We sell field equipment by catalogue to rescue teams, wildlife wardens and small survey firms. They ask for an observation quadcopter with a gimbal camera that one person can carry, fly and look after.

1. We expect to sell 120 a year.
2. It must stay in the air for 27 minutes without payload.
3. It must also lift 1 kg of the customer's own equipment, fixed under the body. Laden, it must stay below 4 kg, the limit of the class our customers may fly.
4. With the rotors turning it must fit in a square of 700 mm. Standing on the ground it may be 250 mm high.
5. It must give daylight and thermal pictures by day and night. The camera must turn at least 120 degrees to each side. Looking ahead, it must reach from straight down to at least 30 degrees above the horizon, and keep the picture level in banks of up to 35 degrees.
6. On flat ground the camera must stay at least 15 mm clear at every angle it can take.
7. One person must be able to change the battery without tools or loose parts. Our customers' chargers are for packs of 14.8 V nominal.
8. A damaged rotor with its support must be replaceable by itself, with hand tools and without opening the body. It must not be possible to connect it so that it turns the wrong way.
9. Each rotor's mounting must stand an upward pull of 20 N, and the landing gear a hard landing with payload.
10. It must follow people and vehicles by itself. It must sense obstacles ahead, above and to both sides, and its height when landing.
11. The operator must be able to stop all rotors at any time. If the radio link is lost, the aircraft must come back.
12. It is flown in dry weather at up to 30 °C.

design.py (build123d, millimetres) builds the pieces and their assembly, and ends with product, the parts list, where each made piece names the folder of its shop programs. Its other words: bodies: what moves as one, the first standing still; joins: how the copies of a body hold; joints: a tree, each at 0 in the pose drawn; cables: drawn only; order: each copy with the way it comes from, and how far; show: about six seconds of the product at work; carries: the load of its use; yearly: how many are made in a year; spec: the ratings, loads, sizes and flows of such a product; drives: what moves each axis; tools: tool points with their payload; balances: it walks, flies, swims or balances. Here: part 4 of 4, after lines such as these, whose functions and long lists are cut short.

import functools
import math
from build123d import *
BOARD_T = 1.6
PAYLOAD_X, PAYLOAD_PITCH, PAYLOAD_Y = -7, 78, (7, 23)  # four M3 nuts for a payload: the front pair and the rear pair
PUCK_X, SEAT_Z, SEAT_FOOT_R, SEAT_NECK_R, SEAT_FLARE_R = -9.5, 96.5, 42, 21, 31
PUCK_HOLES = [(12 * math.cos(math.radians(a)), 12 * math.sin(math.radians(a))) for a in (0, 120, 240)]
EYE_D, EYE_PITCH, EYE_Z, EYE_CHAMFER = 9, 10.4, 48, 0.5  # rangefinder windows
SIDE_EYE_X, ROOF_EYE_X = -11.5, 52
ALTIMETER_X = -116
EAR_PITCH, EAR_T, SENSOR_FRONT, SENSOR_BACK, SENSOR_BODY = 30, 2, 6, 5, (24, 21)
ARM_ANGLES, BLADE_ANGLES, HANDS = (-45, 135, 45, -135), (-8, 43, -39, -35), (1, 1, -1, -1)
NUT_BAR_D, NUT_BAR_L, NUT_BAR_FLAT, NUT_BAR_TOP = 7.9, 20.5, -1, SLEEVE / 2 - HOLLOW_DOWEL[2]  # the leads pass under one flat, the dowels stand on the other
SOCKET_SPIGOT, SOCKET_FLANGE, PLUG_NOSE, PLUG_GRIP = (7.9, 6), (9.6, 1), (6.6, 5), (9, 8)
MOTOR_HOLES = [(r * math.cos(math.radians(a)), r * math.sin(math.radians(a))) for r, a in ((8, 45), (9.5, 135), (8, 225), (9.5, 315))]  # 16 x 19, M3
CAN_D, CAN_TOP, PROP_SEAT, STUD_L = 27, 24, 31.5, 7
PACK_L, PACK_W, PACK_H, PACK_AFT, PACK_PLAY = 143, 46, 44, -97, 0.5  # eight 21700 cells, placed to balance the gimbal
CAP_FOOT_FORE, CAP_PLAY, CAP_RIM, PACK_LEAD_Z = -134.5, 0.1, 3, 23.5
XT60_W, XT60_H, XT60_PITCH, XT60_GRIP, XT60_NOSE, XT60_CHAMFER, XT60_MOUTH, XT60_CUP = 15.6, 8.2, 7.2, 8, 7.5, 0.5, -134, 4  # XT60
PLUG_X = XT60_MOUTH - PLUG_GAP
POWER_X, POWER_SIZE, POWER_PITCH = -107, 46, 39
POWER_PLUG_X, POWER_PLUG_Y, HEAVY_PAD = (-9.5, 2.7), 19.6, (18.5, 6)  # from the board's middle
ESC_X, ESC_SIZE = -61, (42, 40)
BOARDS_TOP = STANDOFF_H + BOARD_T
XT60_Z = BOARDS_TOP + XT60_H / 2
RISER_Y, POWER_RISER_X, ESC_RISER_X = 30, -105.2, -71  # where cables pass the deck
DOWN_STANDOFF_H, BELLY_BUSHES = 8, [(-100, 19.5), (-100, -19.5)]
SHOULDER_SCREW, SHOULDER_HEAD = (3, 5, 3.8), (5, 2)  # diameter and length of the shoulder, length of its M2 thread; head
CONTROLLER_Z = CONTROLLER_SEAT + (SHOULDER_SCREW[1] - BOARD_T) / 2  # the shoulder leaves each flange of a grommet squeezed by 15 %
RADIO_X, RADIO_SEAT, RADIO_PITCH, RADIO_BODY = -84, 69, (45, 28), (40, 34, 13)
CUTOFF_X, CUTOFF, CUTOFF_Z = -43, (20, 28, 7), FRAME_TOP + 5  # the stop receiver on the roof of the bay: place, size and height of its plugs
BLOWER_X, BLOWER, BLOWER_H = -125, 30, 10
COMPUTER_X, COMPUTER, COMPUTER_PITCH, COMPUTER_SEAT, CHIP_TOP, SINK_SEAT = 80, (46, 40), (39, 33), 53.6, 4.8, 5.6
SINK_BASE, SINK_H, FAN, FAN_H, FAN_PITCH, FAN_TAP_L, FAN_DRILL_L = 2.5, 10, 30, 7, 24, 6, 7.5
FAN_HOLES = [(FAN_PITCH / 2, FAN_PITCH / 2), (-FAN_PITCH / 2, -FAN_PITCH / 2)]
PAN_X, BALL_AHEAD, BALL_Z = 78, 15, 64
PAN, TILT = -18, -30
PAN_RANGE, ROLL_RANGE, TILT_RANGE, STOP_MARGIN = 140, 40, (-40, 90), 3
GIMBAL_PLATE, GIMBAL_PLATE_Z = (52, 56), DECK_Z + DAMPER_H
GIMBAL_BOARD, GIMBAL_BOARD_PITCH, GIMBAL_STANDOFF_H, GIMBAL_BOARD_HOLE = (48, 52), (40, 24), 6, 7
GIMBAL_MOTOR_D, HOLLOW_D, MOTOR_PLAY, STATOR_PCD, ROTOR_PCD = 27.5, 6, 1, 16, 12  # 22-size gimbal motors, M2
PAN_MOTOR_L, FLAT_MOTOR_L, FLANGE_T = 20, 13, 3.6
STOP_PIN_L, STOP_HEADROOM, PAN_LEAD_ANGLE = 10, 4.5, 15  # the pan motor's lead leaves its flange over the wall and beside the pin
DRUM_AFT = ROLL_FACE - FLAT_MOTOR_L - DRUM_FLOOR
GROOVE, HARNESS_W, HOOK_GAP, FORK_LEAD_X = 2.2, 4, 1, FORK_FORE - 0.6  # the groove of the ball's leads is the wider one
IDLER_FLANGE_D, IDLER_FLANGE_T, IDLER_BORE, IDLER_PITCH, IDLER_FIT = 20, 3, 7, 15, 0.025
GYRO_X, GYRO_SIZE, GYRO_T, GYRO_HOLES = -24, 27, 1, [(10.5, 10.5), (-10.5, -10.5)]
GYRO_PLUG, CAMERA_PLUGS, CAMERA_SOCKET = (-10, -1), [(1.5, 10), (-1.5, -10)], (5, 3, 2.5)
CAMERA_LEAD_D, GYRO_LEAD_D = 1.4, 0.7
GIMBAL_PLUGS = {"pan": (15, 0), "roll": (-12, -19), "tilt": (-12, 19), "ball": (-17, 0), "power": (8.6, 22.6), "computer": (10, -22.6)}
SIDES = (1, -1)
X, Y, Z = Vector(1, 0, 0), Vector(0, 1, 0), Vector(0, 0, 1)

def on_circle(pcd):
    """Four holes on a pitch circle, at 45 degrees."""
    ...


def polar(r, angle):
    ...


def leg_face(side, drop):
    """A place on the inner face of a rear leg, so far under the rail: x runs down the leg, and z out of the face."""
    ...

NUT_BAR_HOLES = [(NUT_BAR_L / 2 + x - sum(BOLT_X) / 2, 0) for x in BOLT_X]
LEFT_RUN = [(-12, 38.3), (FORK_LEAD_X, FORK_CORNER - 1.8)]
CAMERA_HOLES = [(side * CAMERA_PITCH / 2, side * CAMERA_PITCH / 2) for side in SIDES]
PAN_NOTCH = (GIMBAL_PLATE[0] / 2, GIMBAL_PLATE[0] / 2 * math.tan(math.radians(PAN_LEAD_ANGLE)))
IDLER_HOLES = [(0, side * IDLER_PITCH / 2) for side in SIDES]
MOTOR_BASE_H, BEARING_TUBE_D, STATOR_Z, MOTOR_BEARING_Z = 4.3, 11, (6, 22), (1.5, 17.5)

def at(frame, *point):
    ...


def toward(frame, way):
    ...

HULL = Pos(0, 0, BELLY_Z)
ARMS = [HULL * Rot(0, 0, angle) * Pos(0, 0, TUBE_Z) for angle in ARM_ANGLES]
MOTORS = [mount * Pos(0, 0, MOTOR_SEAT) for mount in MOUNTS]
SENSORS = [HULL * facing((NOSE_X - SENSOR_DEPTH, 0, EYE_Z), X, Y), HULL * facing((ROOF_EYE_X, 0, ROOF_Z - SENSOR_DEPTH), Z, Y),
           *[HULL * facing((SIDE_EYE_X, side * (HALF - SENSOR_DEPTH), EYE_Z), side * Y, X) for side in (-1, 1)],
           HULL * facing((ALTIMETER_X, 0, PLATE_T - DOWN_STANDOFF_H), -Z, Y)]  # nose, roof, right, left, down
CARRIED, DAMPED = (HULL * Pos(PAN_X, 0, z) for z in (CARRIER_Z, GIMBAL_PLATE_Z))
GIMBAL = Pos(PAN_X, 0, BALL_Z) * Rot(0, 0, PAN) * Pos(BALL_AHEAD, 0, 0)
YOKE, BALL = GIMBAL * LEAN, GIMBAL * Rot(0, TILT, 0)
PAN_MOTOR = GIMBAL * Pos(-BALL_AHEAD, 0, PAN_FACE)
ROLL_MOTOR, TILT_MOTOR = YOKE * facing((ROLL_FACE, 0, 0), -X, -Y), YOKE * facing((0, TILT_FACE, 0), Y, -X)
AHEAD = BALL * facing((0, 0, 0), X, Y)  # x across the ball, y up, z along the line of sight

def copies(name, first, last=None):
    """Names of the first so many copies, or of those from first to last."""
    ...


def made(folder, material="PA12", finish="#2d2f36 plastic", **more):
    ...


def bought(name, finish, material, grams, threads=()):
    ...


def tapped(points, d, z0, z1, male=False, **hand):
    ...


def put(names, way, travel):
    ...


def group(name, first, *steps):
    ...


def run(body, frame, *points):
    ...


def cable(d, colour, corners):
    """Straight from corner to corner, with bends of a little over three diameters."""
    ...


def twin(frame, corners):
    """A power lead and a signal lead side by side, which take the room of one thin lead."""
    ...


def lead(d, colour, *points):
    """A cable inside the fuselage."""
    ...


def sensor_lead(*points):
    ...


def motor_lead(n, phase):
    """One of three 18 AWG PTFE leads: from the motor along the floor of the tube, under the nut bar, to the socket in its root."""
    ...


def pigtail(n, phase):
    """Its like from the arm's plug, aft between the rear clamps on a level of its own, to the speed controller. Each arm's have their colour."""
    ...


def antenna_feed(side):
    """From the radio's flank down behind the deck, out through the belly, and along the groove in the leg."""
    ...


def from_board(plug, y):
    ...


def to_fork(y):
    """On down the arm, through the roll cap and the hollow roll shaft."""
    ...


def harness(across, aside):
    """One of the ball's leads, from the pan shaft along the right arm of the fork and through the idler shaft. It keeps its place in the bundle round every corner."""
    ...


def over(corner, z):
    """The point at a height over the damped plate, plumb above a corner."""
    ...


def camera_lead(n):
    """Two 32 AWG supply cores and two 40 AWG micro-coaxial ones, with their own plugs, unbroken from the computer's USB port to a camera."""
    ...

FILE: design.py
def gyro_lead(side, colour):
    """A twisted pair for the supply, and one for the bus."""
    way, top, (x, y) = harness(side * (HARNESS_W - GYRO_LEAD_D - 0.2) / 2, 0.35), GIMBAL_STANDOFF_H + BOARD_T, GIMBAL_PLUGS["ball"]
    before = run("frame", DAMPED, (x, y + side / 2, top + 3), (x, y + side / 2, top + 9)) + over(way[0], top + 9)
    after = run("ball", AHEAD, (GYRO_PLUG[0], side * 2, 0), (GYRO_PLUG[0], GYRO_PLUG[1] + side / 2, GYRO_X + GYRO_T + 3))
    return cable(GYRO_LEAD_D, colour, before + way + after)


HARNESS_X, HARNESS_Y = 0.7, -1  # the bundle's place in the idler shaft, and in the shafts of pan and roll
THIN = 1.8  # sheathed leads of four to eight fine cores
APART = (X + Y + Z) * THIN / 4
MOTORS_SOLD = {hand: f"brushless outrunner motor 2216 {name} with {thread}-hand M6 stud, 950 rpm/V, 88 mOhm, 16.8 V 16 A, 25 A for half a minute"
               for hand, name, thread in (("", "CCW", "right"), (" CW", "CW", "left"))}
DAY_UNIT, THERMAL_UNIT = "daylight camera module 4K, USB, 5 V 1.2 W", "thermal camera core 640 x 512, 13 mm lens with hard-coated front, USB, 5 V 1 W"
PAN_DRIVE, FLAT_DRIVE = (f"hollow-shaft gimbal motor {size} with magnetic encoder, 12 V {amps} A" for size, amps in ((2208, 0.8), (2204, 0.6)))
CCW, CW = (f"self-tightening propeller 11 x 4.5 {hand}, glass-filled, to 11000 rpm" for hand in ("CCW with right-hand M6 hub", "CW with left-hand M6 hub"))
RANGEFINDER, CONTROLLER = "laser rangefinder 8 m, I2C, 5 V 0.35 W", "flight controller H743, 30.5 mm stack, with grommets, 5 V 1.5 W"
PLUG_Z, CONTROLLER_PLUG_Z, COMPUTER_PLUG_Z = BOARDS_TOP + 2.2, CONTROLLER_Z + BOARD_T + 1.8, COMPUTER_SEAT + BOARD_T + 1.8
GIMBAL_PLUG_Z, SENSOR_TOP, SENSOR_BOTTOM = GIMBAL_PLATE_Z + GIMBAL_STANDOFF_H + BOARD_T + 1.8, EYE_Z + SENSOR_BODY[1] / 2, EYE_Z - SENSOR_BODY[1] / 2
PACK_LEAD_X = PLUG_X - XT60_GRIP - XT60_CUP + 0.5
AFT_PLUG, FORE_PLUG = (POWER_X + x for x in POWER_PLUG_X)
RADIO_PLUG_X, RADIO_PLUG_Z, ALTIMETER_BUSH = RADIO_X + 15, RADIO_SEAT + 4, (BELLY_BUSHES[0][0] + 1.2, BELLY_BUSHES[0][1])
PAN_LEAD_Z, PAN_LOOP_Z = -FLANGE_T / 2, GIMBAL_STANDOFF_H + BOARD_T + 9
FORWARD, BACKWARD, LEFT, RIGHT, SIGHT, BEHIND = (toward(frame, way) for frame, way in ((YOKE, X), (YOKE, -X), (YOKE, Y), (YOKE, -Y), (BALL, X), (BALL, -X)))
UP, DOWN = (0, 0, 1), (0, 0, -1)
ROTOR_NAMES = [f"rotor {n}" for n in (1, 2, 3, 4)]
FRAME_INSERTS = copies("Insert", 15, 18) + copies("Small insert", 4) + copies("Controller insert", 4)
PROPELLERS = [[f"Propeller {hand}-{n}", f"Hub nut {hand}-{n}"] for hand in ("CCW", "CW") for n in (1, 2)]


def sensor_unit(n):
    return [f"Rangefinder-{n}", *copies("Rangefinder lens", 2 * n - 1, 2 * n)]


def fit_sensor(n):
    out = toward(SENSORS[n - 1], Z)
    return put(sensor_unit(n), out, 20), put(copies("Sensor screw", 2 * n - 1, 2 * n), out, 15)


def motor_parts(n, *parts):
    """Rotors 3 and 4 have the clockwise motor."""
    hand, k = ("", n) if n <= 2 else (" CW", n - 2)
    return [name for part in parts for name in (copies(f"Motor bearing{hand}", 2 * k - 1, 2 * k) if part == "bearing" else [f"Motor {part}{hand}-{k}"])]


def arm_part(n, name):
    """Rotors 3 and 4 have the other coding of plug and socket."""
    return f"Arm {name}-{n}" if n <= 2 else f"Arm {name} CW-{n - 2}"


def build_arm(n):
    inward = toward(ARMS[n - 1], -X)
    return (group(f"tube {n}", f"Arm tube-{n}", put(f"Nut bar-{n}", toward(ARMS[n - 1], X), 40)),
            group(f"arm {n}", f"Motor mount-{n}", put(copies("Limiter", 4 * n - 3, 4 * n), DOWN, 10), put(motor_parts(n, "base", "stator", "bell", "shaft", "bearing"), UP, 30),
                  put(copies("Motor screw", 4 * n - 3, 4 * n), DOWN, 15), put(f"@tube {n}", inward, 50), put(copies("Hollow dowel", 2 * n - 1, 2 * n), UP, 10),
                  put(copies("Arm bolt", 2 * n - 1, 2 * n), UP, 15), put(arm_part(n, "socket"), inward, 15)))


def plug_arm(n):
    """Up through the hatch, and outward into the root of the tube."""
    return {"put": [arm_part(n, "plug")], "path": [toward(ARMS[n - 1], -X * (PLUG_NOSE[1] + 1)), (0, 0, -30)]}


def work(turns, seconds, **gimbal):
    return {"move": {**{name: 360 * turns for name in ROTOR_NAMES}, **gimbal}, "seconds": seconds, "steady": True}


product = {
    "name": "Observation quadcopter with gimbal camera",
    "yearly": 120,
    "pieces": {
        "Chassis": made("chassis"), "Cover": made("cover"), "Inner frame": made("inner_frame"), "Battery cap": made("battery_cap"),
        "Right leg frame": made("right_leg_frame"), "Left leg frame": made("left_leg_frame"), "Motor mount": made("motor_mount"), "Air duct": made("air_duct"),
        "Plug carrier": made("plug_carrier"), "Plug keeper": made("plug_keeper"), "Capacitor saddle": made("capacitor_saddle"),
        "Nut bar": made("nut_bar", "stainless steel 303", "stainless steel", threads=tapped(NUT_BAR_HOLES, 3, NUT_BAR_FLAT, NUT_BAR_TOP)),
        "Root clamp": made("root_clamp", "aluminium 6061-T6", "black anodised"),
        "Belly plate": made("belly_plate", "aluminium 6061-T6", "dark grey anodised"), "Deck": made("deck", "aluminium 6061-T6", "dark grey anodised"),
        "Gimbal plate": made("gimbal_plate", "aluminium 6061-T6", "black anodised"), "Gimbal carrier": made("gimbal_carrier", "aluminium 6061-T6", "black anodised"),
        "Camera frame": made("camera_frame", "aluminium 6061-T6", "black anodised"),
        "Heat sink": made("heat_sink", "aluminium 6061-T6", "black anodised", threads=tapped(FAN_HOLES, 2, SINK_H, SINK_H - FAN_TAP_L)),
        "Idler shaft": made("idler_shaft", "stainless steel 303", "stainless steel", threads=tapped(IDLER_HOLES, 2, 0, IDLER_FLANGE_T)),
        "Daylight ring": made("daylight_ring", "aluminium 6061-T6", "black anodised"), "Thermal ring": made("thermal_ring", "aluminium 6061-T6", "black anodised"),
        **{name: made(name.lower().replace(" ", "_"), finish="#212227 plastic")
           for name in ("Pan arm", "Roll cap", "Fork", "Fork arm", "Lead cover", "Drum cap", "Eye cap", "Rear shell", "Front shell")},
        "Balance weight": made("balance_weight", "brass C360", "brass"), "Balance bar": made("balance_bar", "brass C360", "brass"),
        "Battery pad": made("battery_pad", "foam", "black foam"), "Lens seal": made("lens_seal", "foam", "black foam"),
        **{name: made(name.lower().replace(" ", "_"), "FR4", "green plastic") for name in ("Power board", "Gimbal board", "Gyro board")},
        "Arm tube": bought("carbon fibre tube 10 x 8 x 247, cut, drilled and reamed", "#4c4e55 plastic", "carbon fibre", 10.8),
        # Two motors: studs and hub nuts of the clockwise rotors have left-hand threads, so that every propeller tightens as it is driven
        **{name + hand: piece for hand, motor in MOTORS_SOLD.items() for name, piece in {
            "Motor base": bought(motor, "black paint", "aluminium", 7, tapped(MOTOR_HOLES, 3, 0, MOTOR_BASE_H)), "Motor stator": bought(motor, "copper", "copper", 29),
            "Motor bearing": bought(motor, "steel", "steel", 1), "Motor bell": bought(motor, "black paint", "steel", 21),
            "Motor shaft": bought(motor, "steel", "steel", 6, tapped([(0, 0)], 6, PROP_SEAT, PROP_SEAT + STUD_L, male=True, left=bool(hand)))}.items()},
        "Propeller CCW": bought(CCW, "#626b7c plastic", "PA6-GF30", 13), "Hub nut CCW": bought(CCW, "aluminium", "aluminium", 1.5, tapped([(0, 0)], 6, 0, STUD_L + 0.8, left=False)),
        "Propeller CW": bought(CW, "#626b7c plastic", "PA6-GF30", 13), "Hub nut CW": bought(CW, "#626b7c paint", "aluminium", 1.5, tapped([(0, 0)], 6, 0, STUD_L + 0.8, left=True)),
        "Limiter": bought("knurled brass compression limiter for M3, 5 x 4", "brass", "brass", 0.4),
        "Hollow dowel": bought("stainless steel spacer sleeve for M3, 4 h9 x 4", "stainless steel", "stainless steel", 0.15),
        "Controller screw": bought("shoulder screw 3 x 5, M2", "stainless steel", "stainless steel", 0.6, tapped([(0, 0)], 2, 0, -SHOULDER_SCREW[2], male=True)),
        "Battery": bought("lithium-ion battery pack 4S2P of high-rate cells, 14.8 V 10 Ah, 120 A, 18 mOhm, with protection, balancer and thermistor", "#24467a plastic", "lithium-ion cells", 680),
        "Battery plug": bought("XT60 female plug, 60 A, 120 A peak", "yellow plastic", "PA6", 3.5), "Battery socket": bought("XT60PW-M board socket, 60 A, 120 A peak", "yellow plastic", "PA6", 3.8),
        "Speed controller": bought("four-in-one speed controller 4 x 45 A, 3-6S, freewheeling, 30.5 mm stack", "#1d3557 plastic", "FR4", 17),
        **{f"Arm {half}{hand}": bought(f"keyed round three-pole motor {half}, 2 mm contacts, coding {code}, 30 A", finish, "PA6", 1.2)
           for hand, code, finish in (("", "A", "yellow plastic"), (" CW", "B", "black plastic")) for half in ("socket", "plug")},
        "Camera plug": bought("micro-coaxial USB plug 4 x 2, four poles, 1 A", "steel", "LCP", 0.05),
        "Bus capacitor": bought("polymer capacitor 820 uF 25 V, 8 x 16, 12 mOhm, 105 C", "aluminium", "aluminium", 1.3),
        "Flight controller": bought(CONTROLLER, "#1d3557 plastic", "FR4", 9), "Grommet": bought(CONTROLLER, "blue rubber", "silicone", 0.1),
        "Radio": bought("digital video and control radio with fan port, 14.8 V 5 W (takes 7 to 26 V)", "aluminium", "aluminium", 42), "Antenna": bought("adhesive dipole antenna 2.4 GHz", "black plastic", "FR4", 1),
        "Computer": bought("vision computer module 46 x 40 with current-limited USB ports, 14.8 V 8 W (takes 9 to 20 V)", "green plastic", "FR4", 18), "Thermal pad": bought("thermal pad 17 x 17 x 1", "grey rubber", "silicone", 0.8),
        "Fan": bought("fan 30 x 30 x 7, 5 V 0.6 W", "black plastic", "PBT-GF30", 6), "Blower": bought("blower fan 30 x 30 x 10, 5 V 1 W", "black plastic", "PBT-GF30", 8),
        "Stop receiver": bought("stop receiver 868 MHz, -110 dBm, with antenna inside, that cuts four throttle signals, 5 V 0.3 W, with hand transmitter", "black plastic", "ABS", 8),
        "GNSS puck": bought("GNSS receiver and compass puck 58 mm, 5 V 0.4 W", "#4b4f59 plastic", "ABS", 33, tapped(PUCK_HOLES, 2.5, 0, 5)),
        "Rangefinder": bought(RANGEFINDER, "black plastic", "ABS", 4.8), "Rangefinder lens": bought(RANGEFINDER, "clear", "PC", 0.1),
        "Damper": bought("silicone gimbal damper ball 11 x 10.5", "black rubber", "silicone", 0.6),
        "Cable bush": bought("nylon cable bush 6.8 x 5.5", "black plastic", "PA6", 0.1), "Shaft liner": bought("nylon sleeve 6.8 x 5.5 x 8.5", "black plastic", "PA6", 0.2),
        "Pan stator": bought(PAN_DRIVE, "black paint", "aluminium", 24, tapped(on_circle(STATOR_PCD), 2, PAN_MOTOR_L, PAN_MOTOR_L - 4)),
        "Pan rotor": bought(PAN_DRIVE, "black paint", "steel", 18, tapped(on_circle(STATOR_PCD), 2, 0, 3.5)),
        "Gimbal stator": bought(FLAT_DRIVE, "black paint", "aluminium", 14, tapped(on_circle(STATOR_PCD), 2, FLAT_MOTOR_L, FLAT_MOTOR_L - 4)),
        "Gimbal rotor": bought(FLAT_DRIVE, "black paint", "steel", 11, tapped(on_circle(ROTOR_PCD), 2, 0, 3.5)),
        "Bearing inner ring": {"bought": "BEARING 6800"}, "Bearing outer ring": {"bought": "BEARING 6800"},
        "Daylight camera": bought(DAY_UNIT, "black plastic", "aluminium", 19.7, tapped(CAMERA_HOLES, 2, 0, 4.5)), "Daylight lens": bought(DAY_UNIT, "#39404f paint", "glass", 0.3),
        "Thermal core": bought(THERMAL_UNIT, "black paint", "aluminium", 28.8, tapped(CAMERA_HOLES, 2, 0, 4.5)), "Thermal lens": bought(THERMAL_UNIT, "#39404f paint", "germanium", 1.2),
        "Daylight window": bought("flat coated glass window 18 x 1", "clear", "glass", 0.6),
        **{name: bought(f"flanged button screw ISO 7380-2 M3x{length}", "blackened steel", "steel", grams, tapped([(0, 0)], 3, 0, -length, male=True))
           for name, length, grams in (("Leg screw", 10, 0.8), ("Leg bolt", 20, 1.3))},
        "Insert": {"bought": "INSERT M3x4"}, "Small insert": {"bought": "INSERT M2.5x4"}, "Controller insert": {"bought": "INSERT M2x4"},
        "Dowel": {"bought": "ISO2338 3x4"}, "Lap pin": {"bought": "ISO2338 2x8"},
        "Board standoff": {"bought": "STANDOFF M3x5"}, "Deck standoff": {"bought": "STANDOFF M3x6"}, "Stop pin": {"bought": "STANDOFF M3x10"},
        "Altimeter standoff": {"bought": "STANDOFF M2.5x8"}, "Gimbal standoff": {"bought": "STANDOFF M2.5x6"},
        **{name: {"bought": "CLINCH M3"} for name in ("Payload nut", "Leg nut", "Gimbal nut")},
        **{name: {"bought": size, "finish": "blackened steel"} for size, names in {
            "ISO4762 M3x10": ("Clamp screw",), "ISO4762 M3x8": ("Cover screw",), "ISO4762 M2.5x12": ("Sink screw",),
            "ISO7380 M3x6": ("Deck screw", "Belly screw", "Board screw", "Gimbal screw"), "ISO7380 M3x8": ("Frame screw", "Motor screw", "Arm bolt"),
            "ISO7380 M2.5x6": ("Puck screw", "Altimeter screw", "Gimbal board screw"), "ISO7045 M2x5": ("Pan screw", "Roll stator screw", "Rotor screw", "Camera screw"),
            "ISO7045 M2x8": ("Roll cap screw",), "ISO7045 M2x12": ("Fan screw",), "ISO10642 M2x5": ("Idler screw",), "ISO10642 M2x6": ("Tilt stator screw",),
            "TAPPING 2.2x6.5": ("Radio screw", "Duct screw", "Sensor screw", "Carrier screw"), "TAPPING 2.2x9.5": ("Shell screw", "Fork screw")}.items() for name in names},
    },
    "bodies": {
        "frame": ["Chassis-1"],
        **{name: [*motor_parts(n, "bell", "shaft"), *propeller] for n, (name, propeller) in enumerate(zip(ROTOR_NAMES, PROPELLERS), 1)},
        "pan": ["Pan arm-1", "Pan rotor-1", *copies("Pan screw", 5, 8), "Gimbal stator-1", "Roll cap-1", *copies("Roll stator screw", 2), *copies("Roll cap screw", 2)],
        "roll": ["Fork-1", "Fork arm-1", "Gimbal rotor-1", *copies("Rotor screw", 4), *copies("Fork screw", 2), "Gimbal stator-2", *copies("Tilt stator screw", 4), "Drum cap-1",
                 "Lap pin-1", "Lead cover-1", "Idler shaft-1", *copies("Idler screw", 2), "Eye cap-1", "Shaft liner-1", "Bearing inner ring-1"],
        "ball": ["Rear shell-1", "Front shell-1", "Gimbal rotor-2", *copies("Rotor screw", 5, 8), "Bearing outer ring-1", *copies("Shell screw", 4), "Balance weight-1",
                 "Gyro board-1", "Camera frame-1", *copies("Carrier screw", 6), "Daylight camera-1", "Thermal core-1", *copies("Camera screw", 4),
                 "Balance bar-1", "Daylight lens-1", "Daylight ring-1", "Daylight window-1", "Thermal lens-1", "Thermal ring-1", "Lens seal-1", *copies("Camera plug", 2)],
    },
    "joins": [
        # Screws in metal threads get medium thread lock; clamp screws and arm bolts are drawn to 0.3 N m, the screws of the legs to 0.4 N m, shoulder screws to 0.1 N m
        # The knurled inserts and limiters are melted in with a hot tip, and nuts and standoffs are clinched
        *[[name, host, "press"] for names, host in (
            (copies("Insert", 14), "Chassis-1"), (FRAME_INSERTS, "Inner frame-1"), (copies("Deck standoff", 10), "Deck-1"),
            (copies("Board standoff", 8) + copies("Altimeter standoff", 2) + copies("Payload nut", 4) + copies("Leg nut", 2), "Belly plate-1"),
            (copies("Gimbal standoff", 4) + ["Stop pin-1"], "Gimbal plate-1"), (copies("Gimbal nut", 4), "Gimbal carrier-1"),
            *[(copies("Limiter", 4 * n - 3, 4 * n), f"Motor mount-{n}") for n in (1, 2, 3, 4)]) for name in names],
        # Plugs are held by the springs of their contacts
        *[[arm_part(n, "plug"), arm_part(n, "socket"), "press"] for n in (1, 2, 3, 4)],
        *[[name, host, "press"] for name, host in zip(copies("Camera plug", 4), ("Daylight camera-1", "Thermal core-1", "Computer-1", "Computer-1"))],
        *[[f"Dowel-{n}", f"Root clamp-{n}", "press"] for n in (1, 2, 3, 4)],
        # The soft heads of the dampers are pulled through their holes
        *[[name, plate, "snap"] for name in copies("Damper", 4) for plate in ("Gimbal carrier-1", "Gimbal plate-1")],
        ["Battery cap-1", "Inner frame-1", "snap"],
        ["Battery socket-1", "Power board-1", "solder"], ["Bus capacitor-1", "Speed controller-1", "solder"],
        # Each arm is bonded with epoxy into one piece, clocked by its hollow dowels; silicone holds its socket, and the capacitor
        *[[name, host, "glue"] for n in (1, 2, 3, 4) for name, host in (
            (f"Motor mount-{n}", f"Arm tube-{n}"), (f"Nut bar-{n}", f"Arm tube-{n}"), (arm_part(n, "socket"), f"Arm tube-{n}"),
            *[(dowel, f"Motor mount-{n}") for dowel in copies("Hollow dowel", 2 * n - 1, 2 * n)])],
        ["Bus capacitor-1", "Capacitor saddle-1", "glue"], ["Capacitor saddle-1", "Power board-1", "glue"],
        # While its glue sets, the battery plug is held by a spare socket in the hood of its carrier
        *[[name, host, "glue"] for name, host in (
            ("Battery cap-1", "Battery-1"), ("Battery plug-1", "Plug carrier-1"), ("Plug keeper-1", "Battery cap-1"),
            *[(name, "Belly plate-1") for name in copies("Cable bush", 2)], ("Cable bush-3", "Gimbal plate-1"),
            *[(name, "Deck-1") for name in copies("Cable bush", 4, 6)], ("Shaft liner-1", "Idler shaft-1"),
            ("Lap pin-1", "Fork-1"), *[(name, "Rear shell-1") for name in ("Bearing outer ring-1", "Balance weight-1", "Balance bar-1")],
            *[(name, "Front shell-1") for name in ("Daylight ring-1", "Daylight window-1", "Thermal ring-1")])],
        # The cameras come with their front lenses cemented in
        ["Daylight lens-1", "Daylight camera-1", "glue"], ["Thermal lens-1", "Thermal core-1", "glue"],
        # These stick by their own tack or by tape, and peel off for service
        *[[name, host, "glue"] for name, host in (
            ("Battery pad-1", "Inner frame-1"), ("Blower-1", "Inner frame-1"), ("Stop receiver-1", "Inner frame-1"), ("Antenna-1", "Right leg frame-1"), ("Antenna-2", "Left leg frame-1"), ("Thermal pad-1", "Heat sink-1"),
            ("Lens seal-1", "Thermal core-1"), ("Drum cap-1", "Fork-1"), ("Eye cap-1", "Fork arm-1"), ("Lead cover-1", "Fork arm-1"))],
    ],
    "joints": [
        *[{"name": name, "type": "hinge", "on": "frame", "moves": name, "at": at(motor, 0, 0, CAN_TOP / 2), "axis": [0, 0, hand]} for name, motor, hand in zip(ROTOR_NAMES, MOTORS, HANDS)],
        {"name": "pan", "type": "hinge", "on": "frame", "moves": "pan", "at": at(PAN_MOTOR, 0, 0, PAN_MOTOR_L / 2), "axis": UP, "range": [-PAN_RANGE - PAN, PAN_RANGE - PAN]},
        {"name": "roll", "type": "hinge", "on": "pan", "moves": "roll", "at": at(ROLL_MOTOR, 0, 0, FLAT_MOTOR_L / 2), "axis": FORWARD, "range": [-ROLL_RANGE, ROLL_RANGE]},
        {"name": "tilt", "type": "hinge", "on": "roll", "moves": "ball", "at": at(GIMBAL, 0, 0, 0), "axis": LEFT, "range": [end - TILT for end in TILT_RANGE]},
    ],
    "drives": [
        # A rotor gives about 15 N at 9200 rpm and 0.24 N m: all four lift 1.8 times the aircraft with its payload, which hovers at 6800 rpm and 14.5 A a motor
        *[{"joint": name, "by": motor_parts(n, "base", "bell"), "rated": 0.15, "peak": 0.24, "speed": 55200, "brake": False} for n, name in enumerate(ROTOR_NAMES, 1)],
        {"joint": "pan", "by": ["Pan stator-1", "Pan rotor-1"], "rated": 0.05, "peak": 0.08, "speed": 90, "brake": False},
        *[{"joint": name, "by": [f"Gimbal stator-{n}", f"Gimbal rotor-{n}"], "rated": 0.025, "peak": 0.04, "speed": 90, "brake": False} for n, name in ((1, "roll"), (2, "tilt"))],
    ],
    "tools": [{"on": "Belly plate-1", "at": at(HULL, PAYLOAD_X, 0, 0), "payload_kg": 1}],
    "carries": [{"on": copies("Payload nut", 4), "newtons": 10}],
    "balances": True,

    # Supply rails
    #   14.8 V, 102 A in bursts of full throttle, 21 A in hover and 34 A with the payload: pack, 12 AWG leads, XT60 (the isolator), surge clamp and three shunts on the power board,
    #     12 AWG leads, speed controller with 820 uF on its pads.
    #   14.8 V, a 2 A fuse each on the power board: to the radio with its blower (0.45 A), and to the computer with its fan and the cameras (0.8 A). Both have their own regulators.
    #   12 V, 3 A: converter behind a 5 A fuse on the power board, to the gimbal board alone (2.2 A at most), by the only lead with seven-way plugs.
    #   5 V, 3 A: converter behind a 5 A fuse on the power board, to the flight controller with puck, rangefinders and stop receiver alone (0.8 A).
    # Drives and sensors
    #   Rotor motors: a 45 A channel of the speed controller each, by three leads and a keyed 30 A plug at the root of the arm. It senses back-EMF and never brakes: the rotors freewheel down,
    #     so the torque in the propellers' threads always tightens them.
    #     The flight controller scales the throttle by the pack's voltage, so that a motor gets 12 V at most, and holds the current in the shunts to 115 A.
    #   Pan, roll and tilt motors with their encoders: a DRV8313 each on the gimbal board, by a phase lead and an encoder lead; roll and tilt through the hollow shafts.
    #   Gyro board: 3.3 V and I2C from the gimbal board, by two pairs through all three axes. Gimbal board: serial port of the computer.
    #   Daylight camera and thermal core: a USB port of the computer each, by a micro-coaxial lead through all three axes that touches no other board; 0.08 V are lost in its supply cores.
    #   Puck: serial and I2C port of the flight controller. Rangefinders: its I2C bus, in three chains. Fan: the computer's fan port. Blower: the radio's.
    #   Stop: the ground station's kill switch reaches the flight controller by radio, which cuts all four rotor drives.
    #     The throttle signals also pass through the stop receiver, which cuts them on command from its own hand transmitter. Its 5 V come through the flight controller's plug, straight from the converter.
    #   Limits set in the flight controller: 1 km from take-off; when it flies by itself, the speed found in the braking tests, and never backward.
    # The cameras' leads are threaded first, as their plugs pass every bore, and are laid into the open groove of the fork before its idler shaft goes in.
    # The other leads are threaded through bushes, tubes and hollow shafts before their contacts go into the plug housings
    "cables": [
        *[wire(n, phase) for wire in (motor_lead, pigtail) for n in range(4) for phase in range(3)],
        *[lead(4, colour, *[(x, side * XT60_PITCH / 2, z) for x, z in ((PACK_AFT, PACK_LEAD_Z), (PACK_LEAD_X, PACK_LEAD_Z), (PACK_LEAD_X, XT60_Z))])
          for side, colour in ((1, "red"), (-1, "black"))],  # pack to plug
        *[lead(4, colour, (POWER_X + HEAVY_PAD[0], side * HEAVY_PAD[1], BOARDS_TOP + 2), (ESC_X - 16, side * HEAVY_PAD[1], BOARDS_TOP + 2))
          for side, colour in ((1, "red"), (-1, "black"))],  # power board to speed controller
        lead(2, "red", (FORE_PLUG, -POWER_PLUG_Y, PLUG_Z), (FORE_PLUG, -RISER_Y, PLUG_Z), (FORE_PLUG, -RISER_Y, 34), (-40, -RISER_Y, 34), (-40, -RISER_Y, CONTROLLER_PLUG_Z),
             (-40, -1, CONTROLLER_PLUG_Z), (-19, -1, CONTROLLER_PLUG_Z)),  # 5 V and sensing to the flight controller
        lead(2, "red", (AFT_PLUG, -POWER_PLUG_Y, PLUG_Z), (AFT_PLUG, -RISER_Y, PLUG_Z), (AFT_PLUG, -RISER_Y, RADIO_PLUG_Z), (RADIO_PLUG_X, -RISER_Y, RADIO_PLUG_Z),
             (RADIO_PLUG_X, -RADIO_BODY[1] / 2, RADIO_PLUG_Z)),  # supply of the radio
        lead(1.2, "red", (RADIO_X - RADIO_BODY[0] / 2, 8, RADIO_PLUG_Z), (BLOWER_X + BLOWER / 2, 8, RADIO_PLUG_Z)),  # blower
        lead(2, "red", (FORE_PLUG, POWER_PLUG_Y, PLUG_Z), (FORE_PLUG, RISER_Y, PLUG_Z), (FORE_PLUG, RISER_Y, 26), (20, RISER_Y, 26), (60, 32.5, GIMBAL_PLUG_Z),
             (PAN_X + GIMBAL_PLUGS["power"][0], 32.5, GIMBAL_PLUG_Z), (PAN_X + GIMBAL_PLUGS["power"][0], GIMBAL_PLUGS["power"][1], GIMBAL_PLUG_Z)),  # 12 V to the gimbal board
        lead(2, "red", (AFT_PLUG, POWER_PLUG_Y, PLUG_Z), (AFT_PLUG, RISER_Y, PLUG_Z), (AFT_PLUG, RISER_Y, 31), (20, RISER_Y, 31), (66, RISER_Y, COMPUTER_PLUG_Z),
             (COMPUTER_X, RISER_Y, COMPUTER_PLUG_Z), (COMPUTER_X, COMPUTER[1] / 2, COMPUTER_PLUG_Z)),  # supply of the computer
        lead(2, "grey", (ESC_RISER_X, -ESC_SIZE[1] / 2, PLUG_Z), (ESC_RISER_X, -RISER_Y, PLUG_Z), (ESC_RISER_X, -RISER_Y, 29), (-35, -RISER_Y, 29),
             (-35, -RISER_Y, CUTOFF_Z), (-35, -CUTOFF[1] / 2, CUTOFF_Z)),  # throttle signals, from the stop receiver to the speed controller
        lead(2, "grey", (CUTOFF_X + CUTOFF[0] / 2, -8, CUTOFF_Z), (-30, -8, CUTOFF_Z), (-23.5, -8, CONTROLLER_PLUG_Z), (-19, -8, CONTROLLER_PLUG_Z)),  # and from the flight controller to the stop receiver
        lead(1.8, "grey", (RADIO_X + 20, 6, CONTROLLER_PLUG_Z), (-19, 6, CONTROLLER_PLUG_Z)),  # control and telemetry
        lead(2, "blue", (RADIO_PLUG_X, RADIO_BODY[1] / 2, RADIO_PLUG_Z), (RADIO_PLUG_X, RISER_Y, RADIO_PLUG_Z), (RADIO_PLUG_X, RISER_Y, 35), (14, RISER_Y, 35), (57, RISER_Y - 1, COMPUTER_PLUG_Z),
             (COMPUTER_X - 10, RISER_Y - 1, COMPUTER_PLUG_Z), (COMPUTER_X - 10, COMPUTER[1] / 2, COMPUTER_PLUG_Z)),  # video to the radio
        *[antenna_feed(side) for side in SIDES],
        lead(1.8, "grey", (19, -8, CONTROLLER_PLUG_Z), (34, -8, CONTROLLER_PLUG_Z), (34, -RISER_Y, CONTROLLER_PLUG_Z), (34, -RISER_Y, 51), (55, -RISER_Y, 51),
             (63, -RISER_Y, COMPUTER_PLUG_Z), (COMPUTER_X - 8, -RISER_Y, COMPUTER_PLUG_Z), (COMPUTER_X - 8, -COMPUTER[1] / 2, COMPUTER_PLUG_Z)),  # flight controller to computer
        lead(1.8, "grey", (PAN_X + GIMBAL_PLUGS["computer"][0], GIMBAL_PLUGS["computer"][1], GIMBAL_PLUG_Z), (PAN_X + GIMBAL_PLUGS["computer"][0], -32, GIMBAL_PLUG_Z),
             (PAN_X + GIMBAL_PLUGS["computer"][0], -32, COMPUTER_PLUG_Z), (PAN_X + GIMBAL_PLUGS["computer"][0], -COMPUTER[1] / 2, COMPUTER_PLUG_Z)),  # gimbal board to computer
        lead(1.2, "red", (COMPUTER_X + 8, FAN / 2, 71), (COMPUTER_X + 8, 25, 71), (COMPUTER_X + 8, 25, COMPUTER_PLUG_Z), (COMPUTER_X + 8, COMPUTER[1] / 2, COMPUTER_PLUG_Z)),  # fan
        lead(2, "black", (PUCK_X, 0, SEAT_Z), (PUCK_X, 0, 82.5), (-52, -4.5, 82.5), (-52, 10, 82.5), (16.5, 10, 82.5),
             (16.5, 10, CONTROLLER_PLUG_Z + 1.7)),  # puck, with a loop that lets the cover lift off
        *[wire for side in SIDES
          for wire in sensor_lead((-6.5, side * 26.6, SENSOR_TOP), (-6.5, side * 26.6, CONTROLLER_PLUG_Z), (-6.5, side * 18.5, CONTROLLER_PLUG_Z))],  # side rangefinders
        *sensor_lead((ALTIMETER_X + SENSOR_BODY[1] / 2, 8, -4.5), (ALTIMETER_BUSH[0], 8, -4.5), (*ALTIMETER_BUSH, -4.5), (*ALTIMETER_BUSH, 3.3), (POWER_RISER_X - 1.3, RISER_Y, 3.3),
                     (POWER_RISER_X - 1.3, RISER_Y, 28.5), (-100, 27.3, 28.5), (-7, 27.3, 28.5), (-7, 27.3, SENSOR_BOTTOM)),  # altimeter
        *sensor_lead((18.5, 0, CONTROLLER_PLUG_Z), (26, 0, CONTROLLER_PLUG_Z), (34, 0, 76), (ROOF_EYE_X - SENSOR_BODY[1] / 2, 0, 76)),  # roof rangefinder
        *sensor_lead((ROOF_EYE_X + SENSOR_BODY[1] / 2, -4, 79.5), (110, -4, 79.5), (110, -4, SENSOR_TOP)),  # nose rangefinder
        *twin(HULL, run("frame", DAMPED, (*polar(GIMBAL_MOTOR_D / 2, PAN_LEAD_ANGLE), PAN_LEAD_Z), (*PAN_NOTCH, PAN_LEAD_Z), (*PAN_NOTCH, PAN_LOOP_Z), (*GIMBAL_PLUGS["pan"], PAN_LOOP_Z),
                        (*GIMBAL_PLUGS["pan"], PAN_LOOP_Z - 6))),
        *twin(GIMBAL, from_board("roll", 0.5) + run("pan", YOKE, (DRUM_AFT + 3.7, 0, 28.4), (DRUM_AFT + 3.7, 0, GIMBAL_MOTOR_D / 2))),
        *twin(GIMBAL, from_board("tilt", THIN) + to_fork(THIN) + run("roll", YOKE, (*LEFT_RUN[1], 0), (-13.7, 37.6, 0))),
        gyro_lead(1, "red"), gyro_lead(-1, "grey"), camera_lead(0), camera_lead(1),
    ],
    "order": [
        {"put": ["Chassis-1"]}, put(copies("Insert", 8), UP, 10), put(copies("Insert", 9, 14), DOWN, 20),
        group("deck", "Deck-1", put(copies("Deck standoff", 10) + copies("Cable bush", 4, 6), UP, 15)), put("@deck", UP, 20), put(copies("Deck screw", 2), UP, 15),
        *[step for n in (1, 2, 3, 4) for step in (*build_arm(n), put(f"@arm {n}", toward(ARMS[n - 1], X), 50))],
        *[step for n in (1, 2, 3, 4) for step in (group(f"clamp {n}", f"Root clamp-{n}", put(f"Dowel-{n}", DOWN, 10)), put(f"@clamp {n}", DOWN, 20))],
        # The two screws of a clamp roll its tube by the dowel: they are drawn up in turn while all four motors stand square on a setting plate, and then hold that setting
        put(copies("Clamp screw", 8), DOWN, 20),
        group("power", "Power board-1", put(["Battery socket-1", "Capacitor saddle-1"], UP, 15)), group("drives", "Speed controller-1", put("Bus capacitor-1", UP, 15)),
        group("belly", "Belly plate-1", put(copies("Board standoff", 8), DOWN, 15), put(copies("Altimeter standoff", 2) + copies("Payload nut", 4) + copies("Leg nut", 2), UP, 15),
              put(copies("Cable bush", 2), DOWN, 10), put("@power", UP, 20), put("@drives", UP, 20),
              put(copies("Board screw", 8), UP, 15), put(sensor_unit(5), DOWN, 20), put(copies("Altimeter screw", 2), DOWN, 15)),
        put("@belly", DOWN, 30), put(copies("Belly screw", 2), DOWN, 15), *[plug_arm(n) for n in (1, 2, 3, 4)],
        *[step for n, name, side in ((1, "Right", -1), (2, "Left", 1))
          for step in (group(f"legs {n}", f"{name} leg frame-1", put(f"Antenna-{n}", toward(leg_face(side, 0), Z), 10)), put(f"@legs {n}", DOWN, 20))],
        put(copies("Leg screw", 6) + copies("Leg bolt", 2), DOWN, 60),
        group("cameras", "Camera frame-1", put(["Daylight camera-1", "Daylight lens-1", "Thermal core-1", "Thermal lens-1"], SIGHT, 15), put(copies("Camera screw", 4), BEHIND, 10),
              put(copies("Camera plug", 2), BEHIND, 10), put("Lens seal-1", SIGHT, 15)),
        group("face", "Front shell-1", put("Daylight window-1", SIGHT, 15), put(["Daylight ring-1", "Thermal ring-1"], SIGHT, 15)),
        group("ball", "Rear shell-1", put(["Gimbal rotor-2", "Gimbal stator-2"], LEFT, 20), put(copies("Rotor screw", 5, 8), RIGHT, 65),
              put(["Bearing outer ring-1", "Bearing inner ring-1"], RIGHT, 15), put(["Balance weight-1", "Balance bar-1"], SIGHT, 55), put("Gyro board-1", SIGHT, 50),
              put(copies("Carrier screw", 2), SIGHT, 50), put("@cameras", SIGHT, 30),
              put(copies("Carrier screw", 3, 6), SIGHT, 35), put("@face", SIGHT, 40), put(copies("Shell screw", 4), BEHIND, 35)),
        group("idler", "Fork arm-1", put("Idler shaft-1", LEFT, 15), put("Shaft liner-1", LEFT, 10), put(copies("Idler screw", 2), RIGHT, 10), put("Eye cap-1", RIGHT, 10),
              put("Lead cover-1", LEFT, 15)),
        group("camera head", "Fork-1", put("Lap pin-1", RIGHT, 15), put(["Gimbal rotor-1", "Gimbal stator-1"], BACKWARD, 20), put(copies("Rotor screw", 4), FORWARD, 15), put("@ball", RIGHT, 80),
              put(copies("Tilt stator screw", 4), LEFT, 10), put("Drum cap-1", LEFT, 10), put("@idler", RIGHT, 25), put(copies("Fork screw", 2), BACKWARD, 25)),
        group("carrier", "Gimbal carrier-1", put(copies("Gimbal nut", 4), DOWN, 10), put(copies("Damper", 4), UP, 15)),
        # The gimbal is built, wired and tried on the bench, and goes in from below as one unit
        group("gimbal", "Gimbal plate-1", put(copies("Gimbal standoff", 4), DOWN, 15), put(["Stop pin-1", "Cable bush-3"], UP, 15), put(["Pan stator-1", "Pan rotor-1"], DOWN, 20),
              put(copies("Pan screw", 4), UP, 15), put("Gimbal board-1", UP, 15), put(copies("Gimbal board screw", 4), UP, 15), put("@carrier", DOWN, 35),
              put("Pan arm-1", DOWN, 40), put(copies("Pan screw", 5, 8), DOWN, 20), put("@camera head", FORWARD, 60), put(copies("Roll stator screw", 2), BACKWARD, 15),
              put("Roll cap-1", BACKWARD, 15), put(copies("Roll cap screw", 2), BACKWARD, 15)),
        put("@gimbal", DOWN, 50), put(copies("Gimbal screw", 4), UP, 15),
        group("cooler", "Heat sink-1", put("Thermal pad-1", DOWN, 10), put("Fan-1", UP, 10), put(copies("Fan screw", 2), UP, 20)),
        group("electronics", "Inner frame-1", put(FRAME_INSERTS, UP, 30), put("Battery pad-1", (-1, 0, 0), 205),
              put(["Radio-1", "Blower-1", "Stop receiver-1"], UP, 15), put(copies("Radio screw", 4), UP, 20), put("Air duct-1", UP, 25), put(copies("Duct screw", 2), UP, 20),
              put(["Flight controller-1", *copies("Grommet", 4)], UP, 15), put(copies("Controller screw", 4), UP, 15),
              put("Computer-1", UP, 30), put("@cooler", UP, 30), put(copies("Sink screw", 4), UP, 35), *fit_sensor(1), *fit_sensor(2)),
        put("@electronics", UP, 40), put(copies("Frame screw", 6), UP, 60), *fit_sensor(3), *fit_sensor(4), put(copies("Camera plug", 3, 4), (0, -1, 0), 15),
        group("roof", "Cover-1", put("GNSS puck-1", UP, 15), put(copies("Puck screw", 3), DOWN, 100)),
        put("@roof", UP, 100), put(copies("Cover screw", 4), UP, 30),
        group("plug", "Plug carrier-1", put("Battery plug-1", (1, 0, 0), 30)),
        group("pack", "Battery cap-1", put("@plug", DOWN, 20), put("Plug keeper-1", DOWN, 10), put("Battery-1", (1, 0, 0), 20)),
        put("@pack", (-1, 0, 0), 205),
        *[put(propeller, UP, 15) for propeller in PROPELLERS],
    ],
    "show": [work(3, 1, tilt=30), work(8, 1.2, pan=-50, tilt=55), work(14, 1.6, pan=90, tilt=55, roll=20), work(19, 1.2, pan=18, tilt=120, roll=-20),
             work(24, 1.2, pan=0, tilt=0, roll=0)],
    "spec": {"grams": 2380, "volts": 14.8, "watts": 308, "run_hours": 0.45,
             "loads": [{"on": f"Motor mount-{n}", "newtons": 20, "way": UP, "at": at(MOTORS[n - 1], 0, 0, 0)} for n in (1, 2, 3, 4)]},
}
